Subject: Robot arm for our machine-tending cells

Hello,

We build cells in which an operator and a robot load small machine tools side by side. We want our own six-axis collaborative robot arm for them, 500 a year. Making one, with all bought parts, should cost less than 5,000 euros.

It must carry 5 kg, with the load's centre up to 80 mm off the tool face. We need 915 mm of reach, measured along the stretched arm from the shoulder axis to the centre of the last joint. Every axis should do 180°/s and the tool should return to within ±0.1 mm. From upright, the elbow must turn 140° each way, the tool 300° and the others 150°. Two fitters hang it on the stand, so keep it under 22 kg.

The stand has a closed top with four M8 threads on a 132 mm circle and two 8 mm dowels on a 120 mm circle. The foot must stay within 170 mm across. Our cabinet supplies 48 V, 600 W and a CAN pair through one 9 mm cable, which has to leave sideways. Tools fit ISO 9409-1-50-4-M6 and need 24 V at 0.5 A, two inputs and two outputs, on a six-pole M8 plug.

There is coolant mist and dust, so IP54. Nothing along the arm may catch a sleeve. If power fails at standstill, the loaded tool may sink by 50 mm at most. With the power off, one person must be able to move the joints by hand to free somebody. A fitter should reach any joint's electronics with the arm still on its stand.

Regards,
Head of cell engineering

# The design

**What hangs on the shoulder**

The worst case is the arm stretched level. The load's centre lies 84 + 80 = 164 mm from the last joint's centre, so its lever is 425 + 395 + √(95² + 164²) = 1,010 mm. The load gives 5 × 9.81 × 1.01 = 50 N m. The arm's own weight adds about 57 N m, an estimate to be tested. The shoulder must hold about 107 N m, and wrist 1 about 10.3 N m.

**Decisions**

1. **Two joint sizes, three of each.** At the elbow the load alone gives 5 × 9.81 × 0.585 = 29 N m, above the small gear's 28 N m peak, so base, shoulder and elbow are large. Six large joints would share all tooling, but each large motor, gear and output bearing weighs 0.92 kg more than the small set. Three of them at about 0.85 m add 23 N m, and the shoulder would need 130 N m against 108. Six different sizes would multiply moulds and spares.

2. **T-shaped housings, two tubes and a bent elbow.** Full-length cast links would need two long moulds. Round tubes need only sawing, turned ends and two dowel holes, and their length sets the reach. The upper tube is 102 mm with a 3 mm wall; bending in it lowers the loaded tool by about 0.1 mm. A 76 mm tube of the same wall would give 0.26 mm. The elbow brings the forearm back 136 mm, to within 0.5 mm of the base axis's plane. The two tubes pass 136 − 51 − 38 = 47 mm apart. Wrist 1 is pinned 60° round the forearm.

3. **Strain wave gears, 100 to 1.** A planetary gear with 3 arcminutes of backlash would let the load move 0.9 mm. Large joints take set 25, for 108 N m mean and 157 N m peak; wrists take set 14, for 11 and 28 N m. At 180°/s the motors turn at 3,000 rpm. The large motor gives 1.6 N m, so lifting against 107 N m needs 107/160 = 67% gear efficiency. The wrist motor's 0.25 N m needs 41%. Both must be checked against the gears' efficiency curves at 3,000 rpm.

4. **One crossed roller bearing per output.** It takes tilt and thrust in 13 mm of length, where a spaced pair would lengthen the joint. Tilt of 107 N m on the 84.2 mm pitch circle gives 2 × 107/0.0842 = 2.5 kN, against a rating of 27.7 kN.

5. **A motor that is centred at assembly.** The wave generator is screwed rigidly to the motor shaft and must run true within 0.02 mm. The motor's pilot therefore has 0.15 mm of play, and its screws are tightened once the running gear has centred it. Only turning fits remain: 0.008 + 0.004 + 0.005 = 0.017 mm.

6. **A pin brake that slips.** The coil of a spring-applied disc brake would have to overcome the full 180 N of friction spring. Here a solenoid lifts a pin against 1.5 N, and 2 W holds it. The pin drops between six lugs of a star clamped between bronze washers. The star slips at 1.8 N m, or 180 N m at the joint: 1.7 times the held load, yet under the gear's momentary limit of 284 N m. Wrists slip at 20 N m.

7. **Wires through the middle.** Outside cables would catch sleeves. Each joint has a hollow shaft with a 21 or 9 mm lined bore. In the first five joints, 330 to 550 mm of loose wire takes the turn. Wrist 3 turns 360° each way, so a four-way slip ring replaces twisting there.

8. **Electronics under a snap cap.** One drive board sits in each joint, so only power and CAN run along the arm. Four barbs hold the cap, and a blade in its notch frees it. Screws would need bosses in the rim.

9. **Radial port screws under a band.** Face flanges would stand out beyond the 116 mm barrel. Twelve countersunk screws hold a 104 mm spigot, and an LDPE band covers them.

10. **Sensing without torque sensors.** Contact is judged from motor current and the twist between two encoders per joint. This saves six sensors. One count of the 17-bit output encoder is 2π × 915/131,072 = 0.044 mm at full reach. How hard the arm hits or squeezes an operator, also between the two tubes, must be measured against the limits of ISO/TS 15066; that may cost speed beside people.

**How each family is made**

- Housings and elbow: A356, gravity die cast, then milled. Milling a large housing starts from a block of about 5 kg. The gear chamber is 107 mm wide behind narrower mouths and needs a sand core, which high-pressure casting would destroy. The casting leaves at least 1.5 mm a side on machined bores.
- Caps in PC-ABS and bands in LDPE: injection moulded, with draft. A saw squares the backs of the cap's barbs.
- Base, flanges, tool cover, collars, clamp rings, carriers and end bells: 6061, turned, then drilled or milled. Tubes: 6061, sawn, with turned ends.
- Hubs, spacers and lock rings: C45, turned. Motor shafts: 42CrMo4, turned, hardened and ground. Hollow shafts: 7075, turned.
- Stars and pressure plates in spring steel, brake plates in 5052, base cover in stainless steel: laser cut.
- Gaskets and felt rings: die cut. Boards: FR4, reflow soldered.
- Bought: motors, gears, bearings, seals, encoders, solenoids, slip ring, connectors and screws.

**From joint to arm**

1. Build each motor with its brake, and set the slip torque.
2. Fit the circular spline, then the output with its flexspline while that is round.
3. Slide in the motor, centre it while it turns, and tighten.
4. Add brake plate, solenoid, encoder rings and board.
5. Bond and pin the tubes to their collars.
6. Join the shoulder joint and upper tube, then the base joint and base; continue through elbow, forearm and wrists to the tool flange.
7. Plug in the harness and snap on the caps.

For service, a cap comes off with the arm in place and exposes the board, its plugs and the brake's release knob.

**Check against the brief**

- 5 kg at 80 mm: to be tested. On estimated masses the shoulder holds 107 of its 108 N m and wrist 1 10.3 of its 11; if the weighed arm exceeds either, it must be lightened or that gear enlarged. The large gear reaches its rated life at a mean of 67 N m while turning; moving at 107 N m cuts that to (67/107)³ = 25%.
- Reach: met, 425 + 395 + 95 = 915 mm.
- 180°/s: met at light load; to be tested at rated torque. There a standard winding would reach only about 2,400 rpm, a fifth too little. The motors are therefore wound with a fifth fewer turns, for 2,400/0.8 = 3,000 rpm, and draw a quarter more current for their torque. A large one then gives 1.6 × 314 = 503 W; whether its board bears the current, and 600 W also covers losses and the other joints, is to be tested.
- ±0.1 mm: to be tested.
- Ranges: met at each joint, though not in every pose: elbow 160°, tool 360°, shoulder 175°, others 180° each way. There are no hard stops. Any of the first five joints, if turned by hand past 180° without power, would be read a whole turn out and could overtwist its wires; each needs a stop, or a turn counter that works unpowered. The controller keeps the arm off the stand, the wrist off the base when the elbow folds beyond 145°, and the tool off the forearm.
- Under 22 kg: met, about 19 kg estimated.
- Stand and foot: met, with four 8.5 mm holes on 132 mm and two reamed 8 mm holes on 120 mm; the foot is 150 of 170 mm across, and the cable leaves sideways through a flush gland.
- Supply: 48 V, 600 W and CAN met, through one 9 mm cable; the controller plans moves within 600/48 = 12.5 A.
- Tool face: met, with four M6 threads on a 50 mm circle, a 31.5 mm recess, a 63 mm rim and a locating pin hole. Without that hole only the screws would set a tool's angle; it is reamed to 6 mm on the 50 mm circle, halfway between two threads.
- Tool supply: met, 0.6 A at 24 V for the 0.5 A asked, two inputs and two outputs, on a six-pole M8 socket.
- IP54: to be tested, with your coolant. Mineral oil swells the caps' EPDM gaskets, so for oily coolant they must become nitrile foam. Coolant can also crack stressed PC-ABS, so the caps must be soaked in it first. The base cover has no seal yet and needs one.
- Nothing to catch a sleeve: to be tested. No cable runs outside along the arm, but the cap lips stand 2 mm proud, and a square edge of that height could hook a hem. The lips are therefore bevelled: their edge stands 0.6 mm proud and slopes out to the full 2 mm over 2 mm of height. Whether a sleeve slides over what is left belongs to the test.
- Sinking under 50 mm: to be tested. Free travel of 0.6° a joint gives at most about 0.0105 × (1,010 + 585 + 190 + 164) = 20 mm; brake slip adds to it.
- Moving by hand: missed. The knob lifts the pin only with the cap off, the gear must then be back-driven, and the arm needs support. A sealed, self-returning release, sunk out of a sleeve's way, must reach the pin through the cap, so that one hand frees the joint while the other bears the arm. It has to be worked out how this release grips the knob yet lets the cap come off, and how it draws a pin on which a lug leans with 1.07/0.0355 = 30 N under the held load and, when somebody is squeezed, with up to 1.8/0.0355 = 51 N, where the star slips. At full stretch that hand bears 107/1.01 = 106 N at the load, and more to lift against the gear; whether one person manages it belongs to the test.
- Access to electronics: met.
- 5,000 euros: not costed. Shared joints, cast housings, plain tubes and the absence of torque sensors serve it.

One more trade-off: with wrist 1 turned 60°, no three neighbouring axes are parallel or meet in a point, so the controller must solve poses numerically.

**What comes next**

The model that follows doesn't have the brake release through the cap, the stops or unpowered turn counters, or the base cover's seal.

1. Work out these three and draw them.
2. Then do every open test, measure the contact forces and cost the arm; release waits for all of this.

design.py (build123d, millimetres) builds the pieces and their assembly, and ends with product, the parts list, where each made piece names the folder of its shop programs. Its other words: bodies: what moves as one, the first standing still; joins: how the copies of a body hold; joints: a tree, each at 0 in the pose drawn; couples: gears, screws, belts and cables; cables: drawn only; order: each copy with the way it comes from, and how far; show: about six seconds of the product at work; stands: false if it is held, hung or bolted down; mounted: what a wall, door or bench holds; yearly: how many are made in a year; spec: the ratings, loads, sizes and flows of such a product; drives: what moves each axis; tools: tool points with their payload; tolerances: datums, sizes and fits that matter, by piece. Part 1 of 3:

FILE: design.py
"""Six-axis collaborative robot arm, 5 kg payload, 915 mm reach."""

import math
from types import SimpleNamespace

from build123d import *


# ---------------------------------------------------------------- links and pose
SHOULDER_HEIGHT = 88.5
UPPER_ARM = 425
FOREARM = 395
FOREARM_BACK = 136  # from the elbow joint's centre back to the forearm's axis
WRIST_CLOCKING = 60  # wrist 1 about the forearm: its collar is pinned so turned
BASE_TURN = -158  # where the supply lead leaves
ELBOW_BEND, WRIST_1_TURN, WRIST_2_TURN = 58, 63, -35
RATIO = 100

# ---------------------------------------------------------------- common sizes
PITCH = {2: 0.4, 2.5: 0.45, 3: 0.5, 4: 0.7, 5: 0.8, 6: 1}
CLEARANCE = {2.5: 2.9, 3: 3.4, 4: 4.5, 5: 5.5}
HEAD = {2.5: 4.5, 3: 5.5, 4: 7, 5: 8.5}  # ISO 4762
KEY = {2: 0.9, 2.5: 2, 3: 2.5, 4: 3, 5: 4}
SLIP = 0.04  # play of a pilot, taken off the shaft
SNUG = 0.01  # play of the pilots that centre gear, bearings and encoder rings
FLOAT = 0.15  # play of the motor's pilot, within which it is centred in its gear at assembly
BOND = 0.02  # play of a bearing's bonded seat
TIGHT = 0.02  # interference of a dowel or a bearing's ring
BREAK = 0.3  # broken edge
LEAD_IN = 0.5
STOCK = 1.5  # left on a casting's machined faces
RIM_SLANT = 25
CAP_WALL, CAP_SIDE, CAP_OVERLAP = 2.2, 3, 4  # the side is thicker than the top, and ends in the gasket's ledge
CAP_SEAT, CAP_LAND = 0.5, 1.7  # the rim is milled so far under the cast barrel, and left bare, to centre the cap
CAP_BARBS, CAP_BARB_LENGTH, CAP_BARB_TIP, BARB_CUT = 4, 12, 0.4, 2  # they snap in under that land; a saw cuts their backs
CAP_NOTCH, CAP_NOTCH_DEPTH, CAP_NOTCH_TURN = 8, 1, 15  # for a blade, behind the port
CAP_EDGE, CAP_BEVEL = 0.6, 2  # the lip's edge stands so far proud of the barrel, and slopes out over that height, to let a sleeve slide by
CAP_GROOVE_WIDTH, CAP_GROOVE_STEP, CAP_GROOVE_ROOM = 1.5, 1, 0.35  # in two steps the groove runs on past the cap's lip, which so meets no cast face
GASKET, GASKET_ROOM, GASKET_WIDTH = 2, 1.35, 3  # self-adhesive closed-cell EPDM foam, squeezed by a third
CLAMP_RING, CLAMP_PILOT, CLAMP_GAP, CLAMP_SINK, CLAMP_SCREW = 5, 2, 0.2, 3.1, (3, 8)  # pilot, gap and screws
CLAMP_CHAMFER = 1.2  # round the housing's mouth, for an O-ring
BAND, BAND_GROOVE, BAND_TAPER = 1.1, 0.5, 0.2  # groove and draft
PORT_SCREWS, PORT_SINK = 12, 0.15  # countersunk under the band
PORT_DOWEL, PORT_DOWEL_SUNK, PORT_SLOT = (3, 8), 4.5, 3.1  # the spigot's dowel slides into a slot under the band
PORT_STEP, PORT_LEAD_IN = 1, 0.45  # the O-ring's seat is so much smaller than the spigot
HUB_PLACES, HUB_DOWEL_PLAY, CUP_DOWEL_PLAY = 8, 0.1, 0.05  # flange and cup are centred by their pilots, not by their dowels
CARRIER_DOWEL_PLAY, TUBE_DOWEL_PLAY = 0.4, 0.02
CORD, CORD_GROOVE, CORD_DEPTH = 1, 1.4, 0.78  # O-rings
PORT_CORD, PORT_CORD_GROOVE, PORT_CORD_DEPTH = 1.5, 2, 1.15  # those of the ports
SEAL, WEB, SPLINE_SEAT, FLANGE_PILOT = 4, 4, 4, 2  # widths along the axis
SUPPORT_WIDTH, SUPPORT_STEP = 4, 0.6
PRELOAD_WASHER, FRICTION_WASHER, PRESSURE_PLATE, BRAKE_SPRING = 1.2, 0.5, 0.8, 1.5
KEYWAY_DEPTH, KEYWAY_PLAY = 1.5, 0.2  # two keyways in the motor shaft drive the brake's pressure plates
BELL_LIP, BELL_RECESS, TIE_TURN = 1, 2.1, 68
STAR, STAR_LUGS, LOCK_RING, LOCK_PITCH, BACK_OFF = 1.5, 6, 3.5, 1, 0.7  # the lock ring has room to back off
GUIDE, GUIDE_SUNK = (2.5, 20), 4  # two dowels in the end bell centre brake plate and board
STANDOFF, STANDOFF_THREAD, BOARD, BOARD_SCREW = 6, 4.5, 1.6, 5
BRAKE_PLATE, PLATE_WEB, PLATE_SEAT_D = 6, 2, 10  # the web is left between two standoffs
SOLENOID_SUNK = 0.5  # its seat is spot-faced
COIL_VOLTS, COIL_WATTS = 12, 2  # over-excited from the 48 V rail to pull in
PIN_NOSE, PIN_CLEAR, PIN_STROKE, PIN_STEM = 1, 0.7, 2.2, 2  # nose and lifted pin over the star; the stem is for release by hand
READER, READER_HEIGHT, READER_GAP = 5, 1, 0.5
CODE_DISC, CODE_HUB, CODE_SHIFT = 1.2, 3.9, 0.6  # the output's encoder ring, and how far both rings can be shifted
KEY_HOLE, OUTPUT_KEY_TURN, MOTOR_KEY_TURN = 2.2, 173, 187  # a key reaches the rings' set screws through the brake plate's gap
SOCKET_TAIL = 0.5  # reflow pins, under the board
LINER, LINER_BEAD = 0.5, 2.5  # the cable liner's wall, and its bead between flange and hub
GROMMET_LIP, GROMMET_RIM, GROMMET_STEM, GROMMET_SQUEEZE = 0.8, 1.2, 8, 0.2
SLIP_RING, SLIP_RING_ROTOR = (7, 14), (4, 2)  # a capsule in wrist 3's hollow shaft, and its rotor's stub
TORQUE_TUBE = (6, 77)  # from that stub to the top of wrist 3's board
SLEEVE, SLEEVE_GAP, TUBE_DOWEL = 25, 0.1, (4, 6)  # the collar's sleeve is bonded in the tube and clocked by a dowel
COLLAR_BLEND = 2

# ---------------------------------------------------------------- the two joint sizes: (large, small)
# A joint's z runs from its output to its cap, and its side port points along +x.
OUTSIDE = dict(
    name=("Large", "Small"),
    d=(116, 76),  # barrel and side port
    front=(-60, -40),  # the housing's face at the output
    port=(70, 48),  # the side port's face
    band=(10, 8),
    gap=(1.5, 2),  # dark seam between two joints
    blend=(28, 18),  # how far the blend of barrel and port reaches at the flanks
    lip=(34, 22.5),  # lower edge of the cap, on the axis
    crown=(53.5, 44.5), crown_slant=(14, 7),  # where the cap begins to round over
    top=(65, 60), top_slant=(9, 7), top_d=(93, 45), top_shift=(5, 0),  # the cap's flat
    tube_d=(102, 76),
    collar=(12.5, 1.5),  # from the port's face to the tube
)
INSIDE = dict(
    wall=(4, 3.5),
    cap_play=(0.25, 0.2), barb=(0.75, 0.55),  # a side: the skirt's play on its seat, and how far a barb reaches in under it
    barb_saw=(80, 63),
    tube_wall=(3, 2.5), sleeve_bore=(91, 66.5), tube_dowel_turn=(180, -90 - WRIST_CLOCKING / 2),
    spigot_d=(104, 67), spigot=(12, 10), spigot_bore=(81, 51),
    port_screw=((4, 12), (3, 8)), port_screw_at=(5.1, 4.1), port_thread=(7.8, 5), port_step_at=(7.9, 6.3), port_ring_at=(10.3, 8.3),
    roller=((70, 100, 13), (30, 55, 10)), roller_pitch=(84.2, 42.1), roller_d=(4.9, 3.8),  # crossed roller bearing
    clamp_screws=(12, 8), clamp_circle=(108, 65),
    land_d=(80, 38),  # under the output seal
    flange_screw=((4, 16), (3, 12)), flange_circle=(57, 23), flange_floor=(6, 5),
    flange_pocket=(67, 30), flange_hole=(24, 12), flange_web=(3.2, 2.6),
    hub_shoulder=(2, 2), hub_screws=(8, 6),
    hub_dowel=((5, 10), (3, 8)), flange_dowel_sunk=(5, 4.5), cup_dowel_sunk=(7.2, 5.8),  # two in each face: they back up the screws' friction in a collision
    gear=(25, 14), spline_d=(85, 50), spline=(10, 6), spline_pass=(93, 51),  # strain wave cup set; its maker bores boss and cam for the hollow shaft
    spline_screw=((4, 12), (3, 10)), spline_screws=(12, 6), spline_circle=(75, 44), head_room=(8, 6.5),
    cup=(21.8, 18.5), cup_bore=(61.3, 34), cup_wall=(0.5, 0.4), boss_d=(45, 26), boss=(3, 2.4),
    cup_screw=((5, 12), (3, 10)), cup_circle=(35.5, 19.5),
    cam=(9, 6), cam_recess=(2, 1.5), cam_screw=((3, 12), (2.5, 8)), cam_circle=(34, 19.5),
    hollow_d=(25, 12), hollow_bore=(22, 10), hollow_flange=(3, 2), support_d=(32, 18),  # bearings 6705 and 6701
    web_bore=(66, 37), carrier_d=(90, 54), carrier_wall=(6.9, 5.3), carrier_flange=(7, 6), dowel=((3, 10), (3, 8)),
    ball=((40, 52, 7), (25, 32, 4)), motor_seal_d=(50, 32), shaft_bore=(28, 14),  # bearings 6808 and 6705
    stator_d=(85, 50), stack=(15, 8),  # standard frames; the large one is stacked 2 longer to order
    winding=(5.5, 4), winding_rim=(2.2, 1.6), stator_bore=(63, 35), rotor_bore=(51, 26),
    bell_d=(101, 65), bell_screw=((3, 10), (2.5, 8)), bell_circle=(94, 57.5), bell_recess=(78, 52), tie_screw=((3, 50), (3, 35)),
    notch=(15, 10), notch_x=(45.5, 27.5), notch_r=(3, 2),  # cable ways past the motor
    lock_d=(50, 32), set_screw=((2, 3), (2, 2.5)), lug_root=(12, 8), lug_tip=(4, 3), keyway=(4, 3),
    pin_r=(35.5, 23.5), pin_d=(5, 4), solenoid=((19, 10.5), (13, 9)), solenoid_thread=((10, 1), (8, 0.75)), solenoid_seat_d=(20, 16),
    pin_spring=(1.5, 0.8), pin_pull=(3.2, 1.3),  # N: the spring, and the over-excited coil, warm, at full stroke
    code_bore=(38.5, 23.5),  # of the motor's encoder ring
    board_hole=(16, 9), board_notch_x=(43, 26),
    pole=(4.2, 2.5), socket=((10, 5), (6.5, 3.4)), plug_out=(4, 2.5), pin_hole=(1.7, 1.1),
    wire=(2.6, 1.7), lead=(2, 1.2), wire_bend=(9.5, 6), wire_x=(50, 30.8), wire_loop=(32, 19),
    motor_torque=(1.6, 0.25), motor_grams=((189, 178, 135), (40, 43, 33)),
    gear_torque=(67, 7.8), gear_grams=((210, 62, 126), (45, 18, 27)),
    rated=(108, 11), peak=(157, 28),  # the gear's largest mean torque, and its peak at start and stop
    roller_load=(27.7, 8.36), roller_grams=((200, 150), (71, 49)),
    waves=(6, 4), preload_force=(60, 30),
    brake_springs=(3, 2), brake_waves=(4, 3), brake_sheet=(0.3, 0.25), brake_free=(2.65, 2.25), brake_force=(60, 16),  # nested wave washers; height and N of each
    brake_slip=(1.8, 0.2),  # N m, on two faces at a friction of 0.22: the lock ring is set to it with a torque gauge, then locked
    pad=((0, -36, 44, 14), (0, -24, 26, 9)),  # thermal pad: x, y, length, width
)


def slanted(size):
    """A size, drawn out by the rim's slant."""
    return size / math.cos(math.radians(RIM_SLANT))


def joint_size(k):
    """One size of joint, with the stations that its parts stack up to along z."""
    j = SimpleNamespace(**{name: both[k] for name, both in {**OUTSIDE, **INSIDE}.items()})
    j.nose = j.front - CLAMP_RING
    j.seam = j.nose - j.gap  # the next link's face
    j.rim = j.lip + CAP_OVERLAP
    j.catch = j.rim - CAP_LAND
    j.cap_grooves = [j.catch - slanted(CAP_GROOVE_WIDTH / 2 + step) for step in (0, CAP_GROOVE_STEP)]
    j.ledge = j.rim + slanted(GASKET_ROOM)
    j.cap_seat_d = j.d - 2 * CAP_SEAT
    j.skirt_d, j.barb_d = j.cap_seat_d + 2 * j.cap_play, j.cap_seat_d - 2 * j.barb
    j.roller_0 = j.front + CLAMP_PILOT
    j.roller_1 = j.roller_0 + j.roller[2]
    j.flange_seat = j.roller_0 - j.flange_floor
    j.hub_0 = j.roller_0 + FLANGE_PILOT + LINER
    j.hub_1 = j.roller_1 + j.hub_shoulder
    j.boss_1 = j.hub_1 + j.boss
    j.hollow_0 = j.hub_1 - 4
    j.spline_0 = j.hub_1 + j.cup
    j.spline_1 = j.spline_0 + j.spline
    j.cam_1 = j.spline_1 - 0.8
    j.shaft_0 = j.cam_1 - j.cam_recess
    j.web_1 = j.spline_1 + WEB
    j.carrier_0 = j.spline_1 + 0.3
    j.front_ball = j.carrier_0 + SEAL + 1
    j.wall_1 = j.web_1 + j.carrier_wall
    j.stack_0 = j.wall_1 + 1 + j.winding
    j.rotor_0, j.rotor_1 = j.stack_0 - 2, j.stack_0 + j.stack + 2
    j.bell_0 = j.stack_0 + j.stack + j.winding + 1
    j.carrier_1 = j.bell_0 + 1.5
    j.rear_ball = j.rotor_1 + 0.5
    j.preload = j.rear_ball + j.ball[2]
    j.bell_lip = j.preload + PRELOAD_WASHER + BELL_LIP
    j.bell_1 = j.bell_lip + BELL_RECESS
    j.spacer_1 = j.bell_lip + 0.5
    j.star_0 = j.spacer_1 + PRESSURE_PLATE + FRICTION_WASHER
    j.spring_0 = j.star_0 + STAR + FRICTION_WASHER + PRESSURE_PLATE
    j.spring_seats = [j.spring_0 + n * j.brake_sheet for n in range(j.brake_springs)]
    j.spring_height = BRAKE_SPRING - (j.brake_springs - 1) * j.brake_sheet
    j.lock_0 = j.spring_0 + BRAKE_SPRING
    j.thread_0, j.thread_1 = j.lock_0 - 1, j.lock_0 + LOCK_RING + 0.3
    j.code_0 = j.lock_0 + LOCK_RING + BACK_OFF
    j.plate_0 = j.bell_1 + STANDOFF
    j.plate_1 = j.plate_0 + BRAKE_PLATE
    j.solenoid_0 = j.plate_1 - SOLENOID_SUNK
    j.board_0 = j.plate_0 + PLATE_WEB + STANDOFF
    j.board_1 = j.board_0 + BOARD
    j.code_1 = j.board_0 - READER_HEIGHT - READER_GAP
    j.shaft_1 = j.code_1 - CODE_DISC - CODE_SHIFT
    j.code_hub = j.code_1 - CODE_DISC - CODE_HUB
    j.output_key, j.motor_key = j.code_hub + 1.6, j.code_0 + 1.4
    j.support_0 = j.code_hub - CODE_SHIFT - SUPPORT_WIDTH
    j.code_d = j.code_bore - 0.5  # of the output's encoder ring
    j.inner_ring_d = j.ball[0] + 0.31 * (j.ball[1] - j.ball[0])  # what may touch a motor bearing's rings
    j.outer_ring_d = j.ball[1] - 0.31 * (j.ball[1] - j.ball[0])
    j.tube_seat = j.tube_d - 2 * j.tube_wall + 0.4
    j.port_seal_d = j.spigot_d - PORT_STEP
    j.port_groove_d = j.port_seal_d - SLIP - 2 * PORT_CORD_DEPTH
    return j


LARGE, SMALL = joint_size(0), joint_size(1)

# ---------------------------------------------------------------- base, elbow and tool flange
BASE_D, BASE_HEIGHT = 150, 16
BASE_BOLT_CIRCLE, BASE_BOLT_HOLE, BASE_FLOOR = 132, 8.5, 10
RECESS_WIDTH, RECESS_CORNER, RECESS_MIDDLE, RECESS_RADIUS, RECESS_LOBE = 54, 58.5, 64.5, 5, 7.8
BASE_DOWEL, BASE_DOWEL_CIRCLE = 8, 120
COVER_D, COVER_THICKNESS, COVER_RECESS, COVER_CIRCLE = 84, 1, 2.7, 75  # under the base
LEAD_HEIGHT, LEAD_D, LEAD_LENGTH = 8, 9, 37
LEAD_WAY, LEAD_END = 9.5, 30.5  # its sheath ends so far from the axis
GLAND, GLAND_PITCH, GLAND_SUNK, GLAND_SCREW, GLAND_THREAD, GLAND_SQUEEZE = 12, 1, 0.3, 7, 9.5, 0.5  # a flush gland seals and grips the lead
EARTH_SCREW, EARTH_AT, TERMINAL, TERMINAL_LENGTH, TERMINAL_BARREL = (4, 8), (-17, -11), 0.75, 11, 3.3
ELBOW_PORT, ELBOW_BEND_END, ELBOW_END_D = 81, 64, SMALL.d  # along the forearm
ELBOW_FULLNESS = 0.62  # of the bend's curve: 0.55 would be an ellipse
TOOL_FACE, TOOL_STEP = 84, 7.5
TOOL_D, TOOL_CIRCLE, TOOL_THREAD, TOOL_RECESS_D, TOOL_RECESS = 63, 50, 6, 31.5, 6  # ISO 9409-1-50-4-M6
TOOL_PIN, TOOL_PIN_DEPTH, TOOL_PIN_TURN = 6, 8, 135  # the locating pin's hole, halfway between two threads
TOOL_COVER, PULLER, PULLER_MOUTH = 12, 6, 7.5  # the hole in the cover's middle takes a screw to pull it by
TOOL_SCREW, TOOL_SCREW_AT, TOOL_SCREW_TURN, TOOL_GROOVE_D, TOOL_RING_AT = (3, 8), 5.5, 45, 29.4, 9.6  # the cover's set screw and O-ring
TOOL_SOCKET, TOOL_SOCKET_PITCH, TOOL_SOCKET_LENGTH, TOOL_SOCKET_AT = 10, 1, 9, -55  # on the flange's far side
TOOL_SOCKET_HEAD, TOOL_SOCKET_SEAT = 12, 3
TOOL_BOARD_D, TOOL_BOARD_CIRCLE, TOOL_LEAD_AT = 29.5, 21, 9.5

DOWN, UP = (Align.CENTER, Align.CENTER, Align.MAX), (Align.CENTER, Align.CENTER, Align.MIN)
SIDEWAYS = Plane(origin=(0, 0, 0), x_dir=(0, 0, 1), z_dir=(1, 0, 0)).location  # swaps x and z


# ---------------------------------------------------------------- sketches and hole patterns
def broken(corners):
    """A closed outline of (diameter, z) corners; a third number chamfers that corner."""
    points = []
    for k, (d, z, *size) in enumerate(corners):
        for other in (corners[k - 1], corners[(k + 1) % len(corners)]) if size else ():
            share = size[0] / math.hypot((other[0] - d) / 2, other[1] - z)
            points.append((d + (other[0] - d) * share, z + (other[1] - z) * share))
        points += [] if size else [(d, z)]
    return points


def half_section(outside, inside=None, radius=0, at=Location()):
    """The half section of a round piece, from its outside and its bore, both listed toward +z."""
    inside = inside or [(0, outside[0][1]), (0, outside[-1][1])]
    with BuildSketch(Plane(at * Plane.XZ.location)) as half:
        Polygon(*[(d / 2, z) for d, z in broken(outside + inside[::-1])], align=None)
        if radius:
            fillet([v for v in half.vertices() if outside[0][1] + 0.01 < v.Y < outside[-1][1] - 0.01], radius)
    return half.sketch


def sleeve(d, bore, z0, z1, edge=0):
    """Outside and bore of a plain ring."""
    edge = (edge,) if edge else ()
    return [(d, z0, *edge), (d, z1, *edge)], [(bore, z0, *edge), (bore, z1, *edge)]


def cord_groove(d, z, width=CORD_GROOVE, depth=CORD_DEPTH):
    half, floor = width / 2, d - 2 * depth
    return [(d, z - half), (floor, z - half), (floor, z + half), (d, z + half)]


def slant_plane(z, slant=RIM_SLANT, shift=0):
    a = math.radians(slant)
    return Plane(origin=(shift, 0, z + shift * math.tan(a)), x_dir=(math.cos(a), 0, math.sin(a)), z_dir=(-math.sin(a), 0, math.cos(a)))


def slant_cut(d, z, slant=RIM_SLANT, shift=0, along=0):
    """The ellipse in which a slanted plane cuts an upright cylinder."""
    with BuildSketch(slant_plane(z, slant, shift).offset(along)) as cut:
        Ellipse(d / 2 / math.cos(math.radians(slant)), d / 2)
    return cut.sketch


def circle_of(count, circle, z, start=0, up=True):
    """Places on a bolt circle; their z points out of the face."""
    return [Rot(0, 0, start + 360 * k / count) * Pos(circle / 2, 0, z) * Rot(0 if up else 180, 0, 0) for k in range(count)]


def round_about(count, d, z, start=0, at=Location()):
    """Places round a cylinder; their z points outward."""
    return [at * Rot(0, 0, start + 360 * k / count) * Pos(d / 2, 0, z) * Rot(0, 90, 0) for k in range(count)]


def pattern(spots, d, depth, through=True, tap=0, pitch=0, thread=0, ream=False, counterbore=None, countersink=0):
    return SimpleNamespace(**locals())


def tapped(spots, size, depth, through=True, pitch=0):
    pitch = pitch or PITCH[size]
    return pattern(spots, size - pitch, depth if through else depth + 3 * pitch, through, tap=size, pitch=pitch, thread=depth)


def drill(*patterns):
    """Cuts hole patterns out of the part that is being built."""
    for holes in (holes for holes in patterns if holes.spots):
        steps = [(holes.d, holes.depth), (holes.tap, holes.thread), holes.counterbore or (0, 0)]
        with Locations(*[spot * Pos(0, 0, 0.05) for spot in holes.spots]):
            for d, depth in steps[holes.thread == holes.depth:]:
                if d:
                    Cylinder(d / 2, depth + 0.05, align=DOWN, mode=Mode.SUBTRACT)
            if holes.countersink:
                Cone(0, holes.countersink / 2 + 0.05, holes.countersink / 2 + 0.05, align=DOWN, mode=Mode.SUBTRACT)


def notches(j, inner, sides=(0, 180)):
    """Cable ways in the edge of a disc."""
    with BuildSketch() as ways:
        with Locations(*[Rot(0, 0, side) * Pos(inner + j.d / 4, 0) for side in sides]):
            RectangleRounded(j.d / 2, j.notch, j.notch_r)
    return ways.sketch


def clamp_spots(j, z):
    return circle_of(j.clamp_screws, j.clamp_circle, z, 180 / j.clamp_screws, up=False)


def hub_circle(j, circle, z, start, up):
    """Screws and two dowels: the dowels stand between the screws or, where there is no room, in the places of two."""
    places = circle_of(HUB_PLACES, circle, z, start, up)
    if j.hub_screws < HUB_PLACES:
        return [place for k, place in enumerate(places) if k % (HUB_PLACES // 2)], places[::HUB_PLACES // 2]
    return places, circle_of(2, circle, z, start + 180 / HUB_PLACES, up)


def flange_spots(j, z, up=False):
    return hub_circle(j, j.flange_circle, z, 180 / HUB_PLACES, up)[0]


def flange_dowel_spots(j, z, up=False):
    return hub_circle(j, j.flange_circle, z, 180 / HUB_PLACES, up)[1]


def cup_spots(j, z, up=True):
    return hub_circle(j, j.cup_circle, z, 0, up)[0]


def cup_dowel_spots(j, z):
    return hub_circle(j, j.cup_circle, z, 0, True)[1]


def spline_spots(j, z, up=False):
    return circle_of(j.spline_screws, j.spline_circle, z, up=up)


def carrier_dowel_spot(j, z):
    return circle_of(1, j.spline_circle, z, 180 / j.spline_screws, up=False)


def cam_spots(j, z):
    return circle_of(4, j.cam_circle, z, up=False)


def bell_spots(j, z):
    return circle_of(2, j.bell_circle, z, 115)


def tie_spots(j, z):
    return circle_of(4, j.bell_circle, z, TIE_TURN)


def guide_spots(j, z):
    return circle_of(2, j.bell_circle, z, 25)


def standoff_spots(j, z):
    return circle_of(4, j.bell_circle, z, 45)


def port_spots(j, d, at=Location()):
    return round_about(PORT_SCREWS, d, -j.port_screw_at, 180 / PORT_SCREWS, at)


def port_dowel_spot(j, d, at=Location()):
    return round_about(1, d, -j.port_screw_at, 0, at)


# ---------------------------------------------------------------- ports: z = 0 is the face, and z points out
def side_port(j):
    return Pos(j.port, 0, 0) * SIDEWAYS


def port_holes(j, at):
    seat, size = j.d - 2 * BAND_GROOVE, j.port_screw[0]
    return [pattern(port_spots(j, seat, at), CLEARANCE[size], (seat - j.spigot_d) / 2 + 0.5, countersink=2.24 * size + 2 * PORT_SINK)]


def slot_depth(j):
    return j.port_screw_at + PORT_DOWEL[0] / 2 + 0.5


def cut_port(j, at):
    """Bores a port for its spigot and O-ring, and cuts the groove for its band and the slot for its dowel."""
    axis, step = Axis(at.position, Plane(at).z_dir), -j.port_step_at
    revolve(half_section([(j.port_seal_d, -j.spigot), (j.port_seal_d, step - PORT_LEAD_IN), (j.port_seal_d + 2 * PORT_LEAD_IN, step),
                          (j.spigot_d, step), (j.spigot_d, -LEAD_IN), (j.spigot_d + 2 * LEAD_IN, 0)], at=at), axis, mode=Mode.SUBTRACT)
    revolve(half_section(*sleeve(j.d + 3, j.d - 2 * BAND_GROOVE, -j.band, 0), at=at), axis, mode=Mode.SUBTRACT)
    with Locations(at * Pos((j.spigot_d + j.d) / 4, 0, 0)):
        Box(j.d - j.spigot_d, PORT_SLOT, 2 * slot_depth(j), mode=Mode.SUBTRACT)
    drill(*port_holes(j, at))


def spigot_nose(j, face, short=0):
    """The spigot's end. Its O-ring is smaller than the port's mouth, and so passes screw holes and slot untouched."""
    nose, step = j.port_seal_d - SLIP, face - j.port_step_at
    return [(nose, face - j.spigot + short, BREAK), *cord_groove(nose, face - j.port_ring_at, PORT_CORD_GROOVE, PORT_CORD_DEPTH), (nose, step), (j.spigot_d - SLIP, step + PORT_STEP / 2)]


def spigot_holes(j, at=Location()):
    """All are blind, so that none passes the O-ring by."""
    return [tapped(port_spots(j, j.spigot_d, at), j.port_screw[0], j.port_thread, through=False),
            pattern(port_dowel_spot(j, j.spigot_d, at), PORT_DOWEL[0] - TIGHT, PORT_DOWEL_SUNK + 1, through=False, ream=True)]


def band_profile(j):
    bore = [(j.d - 2 * BAND_GROOVE + BAND_TAPER / 2, 0.1 - j.band), (j.d - 2 * BAND_GROOVE - BAND_TAPER / 2, -0.1)]
    return [(d + 2 * BAND, z) for d, z in bore], bore


def make_band(j):
    with BuildPart() as band:
        revolve(half_section(*band_profile(j)), Axis.Z)
    return band.part


# ---------------------------------------------------------------- T housing and cap
def tee(j, front, back, port):
    """Barrel and side port of one diameter, joined by blends that are wide at the flanks and tight in the crotch."""
    r, flank, crotch = j.d / 2, j.blend, j.port - j.band - 0.5
    faces = []

    def mantle(cylinder, corners):
        wedge = Solid.extrude(Face(Wire.make_polygon([(x, -j.d, z) for x, z in corners])), (0, 2 * j.d, 0))
        return [face for face in cylinder.cut(wedge).faces() if face.geom_type == GeomType.CYLINDER]

    far = 2 * crotch - flank
    barrel = Solid.make_cylinder(r, back - front, Plane((0, 0, front), x_dir=(-1, 0, 0), z_dir=(0, 0, 1)))
    branch = Solid.make_cylinder(r, port, Plane((0, 0, 0), x_dir=(0, 1, 0), z_dir=(1, 0, 0)))
    faces += mantle(barrel, [(0, -flank), (2 * r, -far), (2 * r, far), (0, flank)]) + list(barrel.faces().filter_by(GeomType.PLANE))
    faces += mantle(branch, [(-1, -2 * r), (far, -2 * r), (flank, 0), (far, 2 * r), (-1, 2 * r)]) + [branch.faces().sort_by(Axis.X)[-1]]
    for side in (r, -r):
        flat = [Edge.make_line((0, side, -flank), (0, side, flank))]
        for way in (1, -1):
            rows = [[(w, y, way * reach), (w, y, way * w), (reach, y, way * w)] for w, y, reach in ((0, side, flank), (r, side, crotch), (r, 0, crotch))]
            faces.append(Face.make_bezier_surface(rows, [[weight] * 3 for weight in (1, math.sqrt(0.5), 1)]))
            flat.append(Edge.make_bezier(*rows[0]))
        faces.append(Face(Wire(flat)))
    return Solid(Shell(faces))


def housing_room(j):
    """What the core leaves hollow: gear chamber, motor room and side port, each running on past its mouth."""
    inner, step, floor = j.d - 2 * j.wall, j.spline_1 - SPLINE_SEAT - 1.1, j.web_1 + 1.1
    seat, throat, nest, hole = (d - 2 * STOCK for d in (j.roller[1], j.spline_pass, j.spline_d, j.web_bore))
    with BuildPart() as port:
        with Locations(SIDEWAYS):
            Cylinder(j.spigot_d / 2 - 2, j.port + 20, align=UP)
        with BuildSketch(Plane.XY.offset(floor)):  # the gear chamber's wall runs on across the port
            Circle(j.d / 2 - 0.5)
            Rectangle(0.7 * j.d, j.d)
        extrude(amount=-j.d, mode=Mode.SUBTRACT)
        fillet(port.edges().filter_by(GeomType.BSPLINE), 2)
    with BuildPart() as room:
        revolve(half_section([(seat, j.front - 20), (seat, j.roller_1 - STOCK, 1.5), (throat, j.roller_1 - STOCK), (throat, j.roller_1 + 3, 0.8),
                         (inner - 1, j.roller_1 + 4, 2), (inner - 1, step - 0.5, 2), (nest, step, 0.8), (nest, j.spline_1 - STOCK, 1.5),
                         (hole, j.spline_1 - STOCK), (hole, floor), (inner, floor, 2), (inner, j.d)]), Axis.Z)
        add(port.part)
    return room.part


def housing_bores(j):
    """The bores that are cut from the output end in one clamping: (diameter, floor, lead-in)."""
    return [(j.roller[1], j.roller_1, CLAMP_CHAMFER), (j.spline_pass, j.spline_1 - SPLINE_SEAT, 0), (j.spline_d, j.spline_1, BREAK), (j.web_bore, j.web_1 + 2, 0)]


def housing_holes(j):
    return [tapped(clamp_spots(j, j.front), CLAMP_SCREW[0], CLAMP_SCREW[1] - 0.5, through=False),
            pattern(spline_spots(j, j.spline_1), CLEARANCE[j.spline_screw[0]], WEB + 1),
            pattern(carrier_dowel_spot(j, j.spline_1), j.dowel[0] + CARRIER_DOWEL_PLAY, WEB + 1),
            tapped(tie_spots(j, j.web_1), j.tie_screw[0], WEB + SPLINE_SEAT + 2)]


def cap_groove_floor(j):
    r = j.barb_d / 2 - CAP_GROOVE_ROOM
    with BuildSketch() as floor:
        Ellipse(slanted(r), r)
    return floor.sketch


def cap_seat(j):
    """What is milled off round the rim: down to the land, and the groove under it."""
    with BuildPart() as seat:
        revolve(half_section(*sleeve(j.d + 3, j.cap_seat_d, 0, j.d)), Axis.Z)
        split(bisect_by=slant_plane(j.cap_grooves[0]))
        for z in j.cap_grooves:
            with BuildSketch(slant_plane(z)):
                Circle(j.d)
                add(cap_groove_floor(j), mode=Mode.SUBTRACT)
            extrude(amount=CAP_GROOVE_WIDTH / 2, both=True)
    return seat.part


def make_housing(j):
    with BuildPart() as housing:
        add(tee(j, j.front, j.d, j.port))
        split(bisect_by=slant_plane(j.rim), keep=Keep.BOTTOM)
        add(housing_room(j), mode=Mode.SUBTRACT)
        add(cap_seat(j), mode=Mode.SUBTRACT)
        mouth = j.front
        for d, floor, lead in housing_bores(j):
            revolve(half_section([(d + 2 * lead, mouth), (d, mouth + (lead or 1)), (d, floor)]), Axis.Z, mode=Mode.SUBTRACT)
            mouth = floor
        revolve(half_section([(j.web_bore, j.web_1 - LEAD_IN), (j.web_bore + 2 * LEAD_IN, j.web_1), (j.bell_d - 1, j.web_1), (j.bell_d - 1, j.web_1 + 2)]), Axis.Z, mode=Mode.SUBTRACT)  # the motor's seat
        drill(*housing_holes(j))
        cut_port(j, side_port(j))
    return housing.part


def crown_cuts(j, side=0, wall=0):
    """Sections of the cap's rounded edge, from its side wall to its flat."""
    cuts, first, start = [], math.radians(4), j.crown + 2 * (side - wall)
    for k in range(7):
        a = first + (math.pi / 2 - first) * k / 6
        inward, upward = 1 - math.cos(a) / math.cos(first), (math.sin(a) - math.sin(first)) / (1 - math.sin(first))
        d = j.d + 0.6 - 2 * side
        cuts.append(slant_cut(d + (j.top_d - wall / 2 - d) * inward, start + (j.top - wall - start) * upward,
                              j.crown_slant + (j.top_slant - j.crown_slant) * upward, j.top_shift * inward))
    return cuts


def cap_skin(j):
    crown = crown_cuts(j)
    with BuildPart() as skin:
        loft([slant_cut(j.d + 2 * CAP_EDGE, j.lip), slant_cut(j.d + 4, j.lip + CAP_BEVEL), slant_cut(j.d + 3.8, j.rim + 1), slant_cut(j.d + 1.6, j.rim + 2.4), crown[0]], ruled=True)
        loft(crown)
    return skin.part


def cap_ribs(j):
    """The barbs as they are moulded: a ramp of about 28 degrees, and a rib that runs on to the ledge."""
    ramp = (j.skirt_d + 0.24, j.lip - 0.1), (j.barb_d, j.catch - CAP_BARB_TIP), (j.barb_d - 0.08, j.ledge + 0.2)
    with BuildPart() as ribs:
        loft([slant_cut(j.d + 2, z) for z in (j.lip, j.ledge + 0.1)], ruled=True)
        loft([slant_cut(d, z) for d, z in ramp], ruled=True, mode=Mode.SUBTRACT)
        with BuildSketch():
            with PolarLocations(j.d / 2, CAP_BARBS, 180 / CAP_BARBS):
                Rectangle(j.d / 4, CAP_BARB_LENGTH)
        extrude(amount=j.d, mode=Mode.INTERSECT)
    return ribs.part


def barb_cuts(j):
    """Two cuts in each rib clear the land and the gasket, and leave a square back that lies flat on the groove's wall."""
    turns = [math.radians((k + 0.5) * 360 / CAP_BARBS) for k in range(CAP_BARBS)]
    land = slant_plane(j.catch + CAP_LAND / 2).offset(-CAP_LAND / slanted(2)), j.skirt_d / 2 + 0.3
    gasket = slant_plane(j.ledge).offset(-BARB_CUT - 0.1), j.cap_seat_d / 2 + 0.1
    return [plane * Pos(Vector(slanted(math.cos(a)), math.sin(a)) * r - Vector(math.cos(a), slanted(math.sin(a))).normalized() * j.barb_saw / 2)
            for plane, r in (land, gasket) for a in turns]


def cap_notch(j):
    with BuildPart() as notch:
        with BuildSketch(slant_plane(j.lip)):
            with PolarLocations(slanted(j.d / 2), 1, CAP_NOTCH_TURN):
                Rectangle(j.d / 4, CAP_NOTCH)
        extrude(amount=CAP_NOTCH_DEPTH, taper=30)
        add(cap_skin(j), mode=Mode.INTERSECT)
    return notch.part


def cap_room(j):
    crown = crown_cuts(j, CAP_SIDE, CAP_WALL)
    with BuildPart() as room:
        loft([slant_cut(d, z) for d, z in ((j.skirt_d + 0.1, j.lip), (j.skirt_d, j.rim + 0.1), (j.cap_seat_d, j.ledge))], ruled=True)
        loft([slant_cut(j.d + 1.3 - 2 * CAP_SIDE, j.ledge), crown[0]], ruled=True)
        loft(crown)
        add(cap_ribs(j), mode=Mode.SUBTRACT)
        add(cap_notch(j))
    return room.part


def make_cap(j):
    with BuildPart() as cap:
        add(cap_skin(j))
        add(cap_room(j), mode=Mode.SUBTRACT)
        with Locations(*barb_cuts(j)):
            Cylinder(j.barb_saw / 2, BARB_CUT, align=UP, mode=Mode.SUBTRACT)
    return cap.part


def gasket_ellipses(j):
    """Half axes of the gasket's outer and inner edge."""
    outer = j.cap_seat_d / 2 - 0.1
    return [(slanted(r), r) for r in (outer, outer - GASKET_WIDTH)]


def gasket_spot(j):
    """It is stuck on the cap's ledge, where the skirt centres it, and covers that ledge all round."""
    return slant_plane(j.ledge).offset(-GASKET_ROOM).location


def make_gasket(j):
    outer, inner = gasket_ellipses(j)
    with BuildPart() as gasket:
        with BuildSketch():
            Ellipse(*outer)
            Ellipse(*inner, mode=Mode.SUBTRACT)
        extrude(amount=GASKET)
    return gasket.part


# ---------------------------------------------------------------- output side of a joint
def clamp_ring_profile(j):
    pilot, face, seal = j.roller[1] - SLIP, j.front - CLAMP_GAP, j.land_d + 10
    return ([(j.d, j.nose, BREAK), (j.d, face, BREAK), (pilot, face), (pilot, j.roller_0, BREAK)],
            [(j.land_d + 2, j.nose, BREAK), (j.land_d + 2, j.nose + 1.5), (seal, j.nose + 1.5), (seal, j.roller_0, LEAD_IN)])


def clamp_ring_holes(j):
    return [pattern(clamp_spots(j, j.nose), CLEARANCE[CLAMP_SCREW[0]], CLAMP_RING, counterbore=(6, CLAMP_SINK))]


def make_clamp_ring(j):
    with BuildPart() as ring:
        revolve(half_section(*clamp_ring_profile(j)), Axis.Z)
        drill(*clamp_ring_holes(j))
    return ring.part


def output_neck(j):
    """Outside and bore of what base, output flange and tool flange share: the seal's land and the pilot in the bearing."""
    spigot, pilot, back, end = j.spigot_d - SLIP, j.roller[0] - SLIP, j.nose - 0.4, j.roller_0 + FLANGE_PILOT
    return ([(spigot, back, BREAK), (j.land_d, back), (j.land_d, j.roller_0, LEAD_IN), (pilot, j.roller_0), (pilot, end, BREAK)],
            [(j.flange_pocket, j.flange_seat), (j.flange_hole, j.flange_seat, 0.8), (j.flange_hole, end, LEAD_IN)])


def output_holes(j, lift=0, up=False):
    floor = j.flange_floor + FLANGE_PILOT
    face = j.flange_seat + lift + floor * up
    return [pattern(flange_spots(j, face, up), CLEARANCE[j.flange_screw[0]], floor), pattern(flange_dowel_spots(j, face, up), j.hub_dowel[0] + HUB_DOWEL_PLAY, floor, ream=True)]


def output_flange_profile(j):
    outside, bore = output_neck(j)
    end, floor = j.seam - j.spigot, j.nose - 0.4 - j.flange_web
    return ([*spigot_nose(j, j.seam), *outside],
            [(j.spigot_bore, end, LEAD_IN), (j.spigot_bore, floor), (j.flange_pocket, floor, LEAD_IN), *bore])


def make_output_flange(j):
    with BuildPart() as flange:
        revolve(half_section(*output_flange_profile(j)), Axis.Z)
        drill(*output_holes(j), *spigot_holes(j, Pos(0, 0, j.seam)))
    return flange.part


def seam_ring_profile(j):
    return sleeve(j.d - 0.5, j.spigot_d + 0.4, 0, j.gap)


def make_seam_ring(j):
    with BuildPart() as ring:
        revolve(half_section(*seam_ring_profile(j)), Axis.Z)
    return ring.part


def hub_profile(j):
    seat = j.roller[0] - SNUG
    return ([(seat, j.hub_0, LEAD_IN), *cord_groove(seat, j.roller_1 - 4), (seat, j.roller_1), (j.roller[0] + 8, j.roller_1, BREAK), (j.roller[0] + 8, j.hub_1, BREAK)],
            [(j.hollow_d, j.hub_0, LEAD_IN), (j.hollow_d, j.hub_1, BREAK)])


def hub_holes(j):
    """Screws and dowels of the flange, then of the flexspline; all are blind, and keep the grease in."""
    flange, cup = j.flange_seat + j.flange_screw[1] - j.hub_0, j.cup_screw[1] - j.hollow_flange - j.boss
    return [tapped(flange_spots(j, j.hub_0), j.flange_screw[0], flange + 1.6 * PITCH[j.flange_screw[0]], through=False),
            pattern(flange_dowel_spots(j, j.hub_0), j.hub_dowel[0] - TIGHT, j.flange_dowel_sunk + 1, through=False, ream=True),
            tapped(cup_spots(j, j.hub_1), j.cup_screw[0], cup + 1.6 * PITCH[j.cup_screw[0]], through=False),
            pattern(cup_dowel_spots(j, j.hub_1), j.hub_dowel[0] - TIGHT, j.cup_dowel_sunk + 1, through=False, ream=True)]


def make_hub(j):
    with BuildPart() as hub:
        revolve(half_section(*hub_profile(j)), Axis.Z)
        drill(*hub_holes(j))
    return hub.part


def hollow_shaft_profile(j):
    """Light and thin, so that it gives to the support bearing, which slides on its end and stays clear of the step."""
    d, stem, back, step = j.hollow_d - SNUG, j.hollow_d + SUPPORT_STEP, j.boss_1 + j.hollow_flange, j.support_0 - CODE_SHIFT
    return ([(d, j.hollow_0, BREAK), (d, j.boss_1), (j.boss_d, j.boss_1, BREAK), (j.boss_d, back, BREAK), (stem, back), (stem, step - LEAD_IN), (d, step), (d, j.code_1, BREAK)],
            [(j.hollow_bore, j.hollow_0, BREAK), (j.hollow_bore, j.code_1, BREAK)])


def hollow_shaft_holes(j):
    return [pattern(cup_spots(j, j.boss_1, up=False), CLEARANCE[j.cup_screw[0]], j.hollow_flange)]


def make_hollow_shaft(j):
    with BuildPart() as shaft:
        revolve(half_section(*hollow_shaft_profile(j)), Axis.Z)
        drill(*hollow_shaft_holes(j))
    return shaft.part


# ---------------------------------------------------------------- motor and brake
def carrier_profile(j):
    pilot, under, seal_1 = j.web_bore - FLOAT, j.carrier_1 - j.carrier_flange, j.carrier_0 + SEAL
    room, bore, seat = j.stator_d - 2 * j.winding_rim + 2, j.stator_d + 0.05, j.ball[1] + BOND
    return ([(pilot, j.carrier_0, LEAD_IN), (pilot, j.web_1), (j.carrier_d, j.web_1, LEAD_IN), (j.carrier_d, under), (j.bell_d, under, BREAK), (j.bell_d, j.carrier_1, BREAK)],
            [(j.motor_seal_d, j.carrier_0, LEAD_IN), (j.motor_seal_d, seal_1), (j.outer_ring_d, seal_1), (j.outer_ring_d, j.front_ball), (seat, j.front_ball),
             (seat, j.wall_1, BREAK), (room, j.wall_1), (room, j.stack_0), (bore, j.stack_0), (bore, j.carrier_1, LEAD_IN)])


def carrier_holes(j):
    """From below, room for the heads of the circular spline's screws, and the dowel's hole; then the flange's holes."""
    size = j.bell_screw[0]
    return [pattern(spline_spots(j, j.web_1), j.head_room, j.spline_screw[0] + 0.5, through=False), pattern(carrier_dowel_spot(j, j.web_1), j.dowel[0] - TIGHT, j.carrier_wall, ream=True),
            tapped(bell_spots(j, j.carrier_1), size, j.carrier_flange), pattern(standoff_spots(j, j.carrier_1), CLEARANCE[size], j.carrier_flange),
            pattern(tie_spots(j, j.carrier_1), CLEARANCE[j.tie_screw[0]], j.carrier_flange)]


def carrier_notches(j):
    """(how far in, side): the harness passes on the port side, and the motor's leads leave through the wall opposite."""
    return [(j.notch_x, 0), (j.stator_d / 2 - 5, 180)]


def make_carrier(j):
    with BuildPart() as carrier:
        revolve(half_section(*carrier_profile(j)), Axis.Z)
        drill(*carrier_holes(j))
        for inner, side in carrier_notches(j):
            extrude(Pos(0, 0, j.carrier_1) * notches(j, inner, [side]), -j.carrier_flange - 0.3, mode=Mode.SUBTRACT)
    return carrier.part


def end_bell_profile(j):
    boss, pilot, mouth, floor = j.ball[1] + 3.5, j.stator_d + 0.05 - SNUG, j.rear_ball + 0.5, j.preload + PRELOAD_WASHER
    seat, lip = j.ball[1] + SNUG, j.outer_ring_d - 1  # the rear bearing slides under its wave washer
    return ([(boss, mouth, BREAK), (boss, j.bell_0), (pilot, j.bell_0, BREAK), (pilot, j.carrier_1), (j.bell_d, j.carrier_1, BREAK), (j.bell_d, j.bell_1, BREAK)],
            [(seat, mouth, BREAK), (seat, floor), (lip, floor), (lip, j.bell_lip, BREAK), (j.bell_recess, j.bell_lip), (j.bell_recess, j.bell_1, 0.2)])


def end_bell_holes(j):
    size, flange = j.bell_screw[0], j.bell_1 - j.carrier_1
    return [pattern(bell_spots(j, j.bell_1), CLEARANCE[size], flange), tapped(standoff_spots(j, j.bell_1), size, flange),
            pattern(tie_spots(j, j.bell_1), CLEARANCE[j.tie_screw[0]], flange), pattern(guide_spots(j, j.bell_1), GUIDE[0] - TIGHT, flange, ream=True)]


def make_end_bell(j):
    with BuildPart() as bell:
        revolve(half_section(*end_bell_profile(j)), Axis.Z)
        drill(*end_bell_holes(j))
        extrude(Pos(0, 0, j.bell_1) * notches(j, j.notch_x), j.carrier_1 - j.bell_1, mode=Mode.SUBTRACT)
    return bell.part


def motor_shaft_profile(j):
    journal, nose, seat, code = j.ball[0] + TIGHT, j.ball[0] - 1 - SNUG, j.rotor_bore - SLIP, j.code_bore - SNUG
    ball_1, collar = j.front_ball + j.ball[2], j.rotor_0 - 1.5
    rear = [(seat, j.rotor_1, BREAK), (j.inner_ring_d, j.rotor_1), (j.inner_ring_d, j.rear_ball)] if seat > j.inner_ring_d else [(seat, j.rear_ball)]
    return ([(nose, j.shaft_0, 0.2), (nose, j.cam_1 + 0.2), (journal, j.cam_1 + 1.4), (journal, ball_1), (j.inner_ring_d, ball_1), (j.inner_ring_d, collar),
             (j.rotor_bore + 4, collar, BREAK), (j.rotor_bore + 4, j.rotor_0), (seat, j.rotor_0), *rear,
             (journal, j.rear_ball), (journal, j.thread_0), (j.ball[0], j.thread_0), (j.ball[0], j.thread_1 - 0.75), (code, j.thread_1), (code, j.shaft_1, 0.2)],
            [(j.shaft_bore, j.shaft_0, 0.2), (j.shaft_bore, j.shaft_0 + 11), (j.support_d - 2, j.shaft_0 + 11), (j.support_d - 2, j.support_0),
             (j.support_d - TIGHT, j.support_0), (j.support_d - TIGHT, j.shaft_1, BREAK)])


def motor_shaft_holes(j):
    """For the wave generator's screws, and the way for a key to the output's encoder ring."""
    size, length = j.cam_screw
    return [tapped(cam_spots(j, j.shaft_0), size, length - j.cam + j.cam_recess + 1, through=False),
            pattern(round_about(1, j.code_bore, j.output_key, OUTPUT_KEY_TURN), KEY_HOLE, (j.code_bore - j.support_d) / 2 + 0.5)]


def keyway_length(j):
    """From the shaft's rear end to the centre of the keyway's round end."""
    return j.shaft_1 - j.spacer_1 + 0.2


def make_motor_shaft(j):
    floor = j.ball[0] / 2 - KEYWAY_DEPTH
    with BuildPart() as shaft:
        revolve(half_section(*motor_shaft_profile(j)), Axis.Z)
        drill(*motor_shaft_holes(j))
        for side in (1, -1):
            with BuildSketch(Plane((0, side * floor, j.shaft_1), x_dir=(0, 0, 1), z_dir=(0, side, 0))):
                SlotCenterToCenter(2 * keyway_length(j), j.keyway)
            extrude(amount=KEYWAY_DEPTH + 1, mode=Mode.SUBTRACT)
    return shaft.part


def brake_spacer_profile(j):
    return sleeve(j.inner_ring_d + 0.4, j.ball[0] + 0.2, j.preload, j.spacer_1, 0.2)


def make_brake_spacer(j):
    with BuildPart() as spacer:
        revolve(half_section(*brake_spacer_profile(j)), Axis.Z)
    return spacer.part


def make_pressure_plate(j):
    """One lies on each side of the star and its friction washers; two tabs slide in the shaft's keyways."""
    tab = j.ball[0] / 2 - KEYWAY_DEPTH + KEYWAY_PLAY
    with BuildPart() as plate:
        with BuildSketch():
            Circle(j.lock_d / 2)
            Circle(j.ball[0] / 2 + 0.15, mode=Mode.SUBTRACT)
            with PolarLocations(tab, 2, 90):
                RectangleRounded(KEYWAY_DEPTH + 1, j.keyway - KEYWAY_PLAY, BREAK, align=(Align.MIN, Align.CENTER))
        extrude(amount=PRESSURE_PLATE)
    return plate.part


def make_brake_star(j):
    """Light, as the pin stops it dead: the large one has 0.5 J at top speed."""
    root, tip = j.lock_d / 2 + 1, j.pin_r + 0.7
    foot = math.sqrt(root ** 2 - (j.lug_root / 2) ** 2) - 0.1
    with BuildPart() as star:
        with BuildSketch() as outline:
            Circle(root)
            with PolarLocations(0, STAR_LUGS):
                Polygon((foot, -j.lug_root / 2), (tip, -j.lug_tip / 2), (tip, j.lug_tip / 2), (foot, j.lug_root / 2), align=None)
            fillet(outline.vertices(), 0.8)
            Circle(j.ball[0] / 2 + 0.15, mode=Mode.SUBTRACT)
        extrude(amount=STAR)
    return star.part


def lock_ring_profile(j):
    return [(j.lock_d, 0, BREAK), (j.lock_d, LOCK_RING, BREAK)], [(j.ball[0], 0), (j.ball[0], LOCK_RING)]


def lock_ring_holes(j):
    """For the set screw, and three for a hook spanner."""
    spots, wall = round_about(4, j.lock_d, LOCK_RING / 2), (j.lock_d - j.ball[0]) / 2
    return [tapped(spots[:1], j.set_screw[0], wall + 0.7), pattern(spots[1:], 2, wall - 1.8, through=False)]


def make_lock_ring(j):
    with BuildPart() as ring:
        revolve(half_section(*lock_ring_profile(j)), Axis.Z)
        drill(*lock_ring_holes(j))
    return ring.part

def solenoid_spot(j, z):
    return circle_of(1, 2 * j.pin_r, z, 90)


def brake_plate_outline(j):
    with BuildSketch() as outline:
        Circle(j.bell_d / 2)
        add(notches(j, j.notch_x, [0]), mode=Mode.SUBTRACT)
        Circle(j.lock_d / 2 + 1.5, mode=Mode.SUBTRACT)
        Rectangle(j.d, j.notch + 2, align=(Align.MAX, Align.CENTER), mode=Mode.SUBTRACT)  # a gap for the key and the motor's leads
    return outline.sketch


def brake_plate_holes(j):
    solenoid = tapped(solenoid_spot(j, BRAKE_PLATE), j.solenoid_thread[0], BRAKE_PLATE, pitch=j.solenoid_thread[1])
    solenoid.counterbore = j.solenoid_seat_d, SOLENOID_SUNK
    return [solenoid, pattern(guide_spots(j, BRAKE_PLATE), GUIDE[0] + 0.1, BRAKE_PLATE),
            pattern(standoff_spots(j, BRAKE_PLATE), CLEARANCE[j.bell_screw[0]], BRAKE_PLATE, counterbore=(PLATE_SEAT_D, BRAKE_PLATE - PLATE_WEB))]


def make_brake_plate(j):
    with BuildPart() as plate:
        extrude(brake_plate_outline(j), BRAKE_PLATE)
        drill(*brake_plate_holes(j))
    return plate.part


# ---------------------------------------------------------------- drive board
BRAKE_SOCKET = SimpleNamespace(pole=1.25, poles=2, socket=(4.5, 3), plug_out=1.5, pin_hole=0.5)
LEAD_SOCKET = SimpleNamespace(**{**vars(BRAKE_SOCKET), "poles": 6})  # for the tool socket's lead
RING_SOCKET = SimpleNamespace(**{**vars(BRAKE_SOCKET), "poles": 4})  # for the slip ring's leads
SOCKET_PINS = dict(port=(-1, 1), shaft=(-1, 1), upright=(-1.5, -0.5, 0.5, 1.5), motor=(-1, 0, 1), brake=(-0.5, 0.5), lead=(-2.5, -1.5, -0.5, 0.5, 1.5, 2.5))  # in pitches from the middle


def board_outline(j):
    with BuildSketch() as outline:
        Circle(j.bell_d / 2)
        add(notches(j, j.board_notch_x), mode=Mode.SUBTRACT)
        with Locations((0, j.pin_r + j.d / 4)):
            SlotCenterToCenter(j.d / 2, j.solenoid[0] + 1.5, rotation=90, mode=Mode.SUBTRACT)
        Circle(j.board_hole / 2, mode=Mode.SUBTRACT)
    return outline.sketch


def board_holes(j):
    sockets = [(BRAKE_SOCKET if name == "brake" else j, name, Pos(0, 0, -j.board_0) * spot) for name, spot in socket_spots(j).items()]
    return [pattern(standoff_spots(j, BOARD), j.bell_screw[0] + 0.2, BOARD), pattern(guide_spots(j, BOARD), GUIDE[0] + 0.05, BOARD),
            *(pattern([spot * pin for pin in pin_spots(kind, name)], kind.pin_hole, BOARD) for kind, name, spot in sockets)]


def make_board(j):
    with BuildPart() as board:
        extrude(board_outline(j), BOARD)
        drill(*board_holes(j))
    return board.part


def socket_spots(j):
    """The mouths of the sockets on the board's top; their x points the way the wires leave."""
    edge = j.wire_x - j.wire_bend - 0.5 - j.plug_out
    middle = max(j.wire_bend, j.board_hole / 2) + 0.5 + j.plug_out
    return dict(port=Pos(edge, 0, j.board_1), shaft=Pos(0, -middle, j.board_1) * Rot(0, 0, 90), motor=Rot(0, 0, 180) * Pos(edge, 0, j.board_1),
                brake=Pos(6, j.pin_r - j.solenoid[0] / 2 - 4, j.board_1) * Rot(0, 0, 180))


def reader_spots(j):
    """Under the board, over the tracks of the motor's and the output's encoder ring."""
    tracks = j.lock_d - 3, (j.hollow_d + j.code_d) / 2
    return [circle_of(1, track, j.board_0, side, up=False)[0] for track, side in zip(tracks, (315, 45))]


def socket_width(kind):
    return getattr(kind, "poles", 3) * kind.pole + 1.2


def pin_spots(kind, name):
    return [Pos(0 if name == "upright" else -0.75 * kind.socket[0], k * kind.pole) for k in SOCKET_PINS[name]]


def upright(kind):
    """The mouth of a socket that stands on its back."""
    return Pos(kind.socket[1] / 2, 0, kind.socket[0]) * Rot(0, -90, 0)


def make_socket(kind, key, name):
    """A right-angle or an upright socket; key: the side of the rib that lets only its own plug in."""
    (deep, high), wide, mouth = kind.socket, socket_width(kind), upright(kind) if name == "upright" else Location()
    with BuildPart() as socket:
        with Locations(mouth):
            Box(deep, wide, high, align=(Align.MAX, Align.CENTER, Align.MIN))
        with Locations(mouth * Pos(0, 0, high / 2)):
            Box(0.6 * deep, wide - 1.2, high - 1.2, align=(Align.MAX, Align.CENTER, Align.CENTER), mode=Mode.SUBTRACT)
        with Locations(mouth * Pos(0, key * wide / 5, high)):
            Box(deep, 0.6, 1, align=(Align.MAX, Align.CENTER, Align.MAX))
        with Locations(*pin_spots(kind, name)):
            Cylinder(kind.pin_hole / 2 - 0.1, BOARD + SOCKET_TAIL, align=DOWN)
    return socket.part


def make_plug(kind, key):
    (deep, high), wide = kind.socket, socket_width(kind)
    with BuildPart() as plug:
        with Locations((0, 0, high / 2)):
            Box(0.6 * deep, wide - 1.2, high - 1.2, align=(Align.MAX, Align.CENTER, Align.CENTER))
            Box(kind.plug_out, wide - 0.4, high - 0.4, align=(Align.MIN, Align.CENTER, Align.CENTER))
        with Locations((0, key * wide / 5, high)):
            Box(deep, 0.7, 1.05, align=(Align.MAX, Align.CENTER, Align.MAX), mode=Mode.SUBTRACT)
    return plug.part


def make_reader():
    with BuildPart() as reader:
        Box(READER, READER, READER_HEIGHT, align=UP)
    return reader.part


def make_thermal_pad(j):
    with BuildPart() as pad:
        Box(*j.pad[2:], j.board_0 - j.plate_1, align=UP)
    return pad.part


def board_grommet_outside(j):
    rim, waist, top = j.board_hole + 2 * GROMMET_RIM, j.board_hole + GROMMET_SQUEEZE, BOARD + GROMMET_LIP
    return [(rim, -GROMMET_LIP, BREAK), (rim, 0), (waist, 0), (waist, BOARD), (rim, BOARD), (rim, top)]


def make_board_grommet(j):
    """It lines the board's hole and grips each wire in its bend, so that no twist or pull reaches the plug."""
    with BuildPart() as grommet:
        revolve(half_section(board_grommet_outside(j)), Axis.Z)
        with Locations(*[Pos(k * j.pole, -j.wire_bend, BOARD + j.socket[1] / 2 - j.wire_bend) * Rot(0, 90, 0) for k in (-1, 0, 1)]):
            Torus(j.wire_bend, j.wire / 2, mode=Mode.SUBTRACT)
    return grommet.part


def make_port_grommet(j):
    """It is pushed into the brake plate's notch, and grips the wires before they reach the port's plug."""
    outer, bend = j.wire_x + j.wire / 2 + GROMMET_RIM, j.board_1 + j.socket[1] / 2 - j.wire_bend - j.plate_0
    with BuildPart() as grommet:
        with BuildSketch(Plane.XY.offset(-GROMMET_LIP), Plane.XY.offset(BRAKE_PLATE)):
            offset(notches(j, j.notch_x, [0]), GROMMET_RIM)
        extrude(amount=GROMMET_LIP)
        with BuildSketch():
            offset(notches(j, j.notch_x, [0]), GROMMET_SQUEEZE)
        extrude(amount=BRAKE_PLATE)
        Cylinder(outer + 0.5, 4 * BRAKE_PLATE, mode=Mode.INTERSECT)
        with BuildLine(Plane.XZ) as way:
            straight = Line((j.wire_x, -2 * GROMMET_LIP), (j.wire_x, bend))
            JernArc(straight @ 1, straight % 1, j.wire_bend, 45)
        with BuildSketch(Plane.XY.offset(-2 * GROMMET_LIP)):
            with Locations(*[(j.wire_x, k * j.pole) for k in (-1, 0, 1)]):
                Circle(j.wire / 2)
        sweep(path=way.line, mode=Mode.SUBTRACT)
    return grommet.part


# ---------------------------------------------------------------- tubes and collars
def collar_cone(j):
    """Its two corners, where the tube is thinner than the port."""
    return [(j.d, 5), (j.tube_d + 2.5, 11)] if j.tube_d < j.d else []


def collar_profile(j):
    cone, sleeve_d, far = collar_cone(j), j.tube_seat - 2 * SLEEVE_GAP, j.collar + SLEEVE
    return ([*spigot_nose(j, 0, 0.2), (j.spigot_d - SLIP, 0), (j.d, 0, BREAK), *cone, (cone[-1][0] if cone else j.d, j.collar, BREAK), (sleeve_d, j.collar), (sleeve_d, far, LEAD_IN)],
            [(j.spigot_bore, 0.2 - j.spigot, LEAD_IN), (j.spigot_bore, 2), (j.sleeve_bore, 2), (j.sleeve_bore, far, LEAD_IN)])


def tube_dowel_spot(j, z):
    return round_about(1, j.tube_d, z, j.tube_dowel_turn)


def collar_holes(j):
    """One jig holds them all, so that the tube's dowel clocks the port's."""
    return [*spigot_holes(j), pattern(tube_dowel_spot(j, j.collar + SLEEVE / 2), TUBE_DOWEL[0] - TIGHT, TUBE_DOWEL[1], ream=True)]


def make_collar(j):
    with BuildPart() as collar:
        revolve(half_section(*collar_profile(j)), Axis.Z)
        for d, z in collar_cone(j):
            fillet([edge for edge in collar.edges().filter_by(GeomType.CIRCLE) if abs(edge.arc_center.Z - z) + abs(2 * edge.radius - d) < 0.01], COLLAR_BLEND)
        drill(*collar_holes(j))
    return collar.part


def tube_length(j):
    return (UPPER_ARM - j.port if j is LARGE else FOREARM - ELBOW_PORT) - j.port - 2 * j.collar


def tube_profile(j):
    length = tube_length(j)
    end = [(j.tube_seat, 0, LEAD_IN), (j.tube_seat, SLEEVE + 1), (j.tube_d - 2 * j.tube_wall, SLEEVE + 1)]
    return [(j.tube_d, 0, BREAK), (j.tube_d, length, BREAK)], end + [(d, length - z, *edge) for d, z, *edge in end[::-1]]


def tube_holes(j):
    """Both lie in one line, on the far side."""
    spots = [spot for z in (SLEEVE / 2, tube_length(j) - SLEEVE / 2) for spot in tube_dowel_spot(j, z)]
    return [pattern(spots, TUBE_DOWEL[0] + TUBE_DOWEL_PLAY, j.tube_wall + 0.5, ream=True)]


def make_tube(j):
    with BuildPart() as tube:
        revolve(half_section(*tube_profile(j)), Axis.Z)
        drill(*tube_holes(j))
    return tube.part


# ---------------------------------------------------------------- elbow: on the output of J3, the forearm along +x
ELBOW_PORTS = [(LARGE, Pos(0, 0, LARGE.seam)), (SMALL, Pos(ELBOW_PORT, 0, -FOREARM_BACK) * SIDEWAYS)]
ELBOW_BEND_START = LARGE.seam - LARGE.band - 0.5
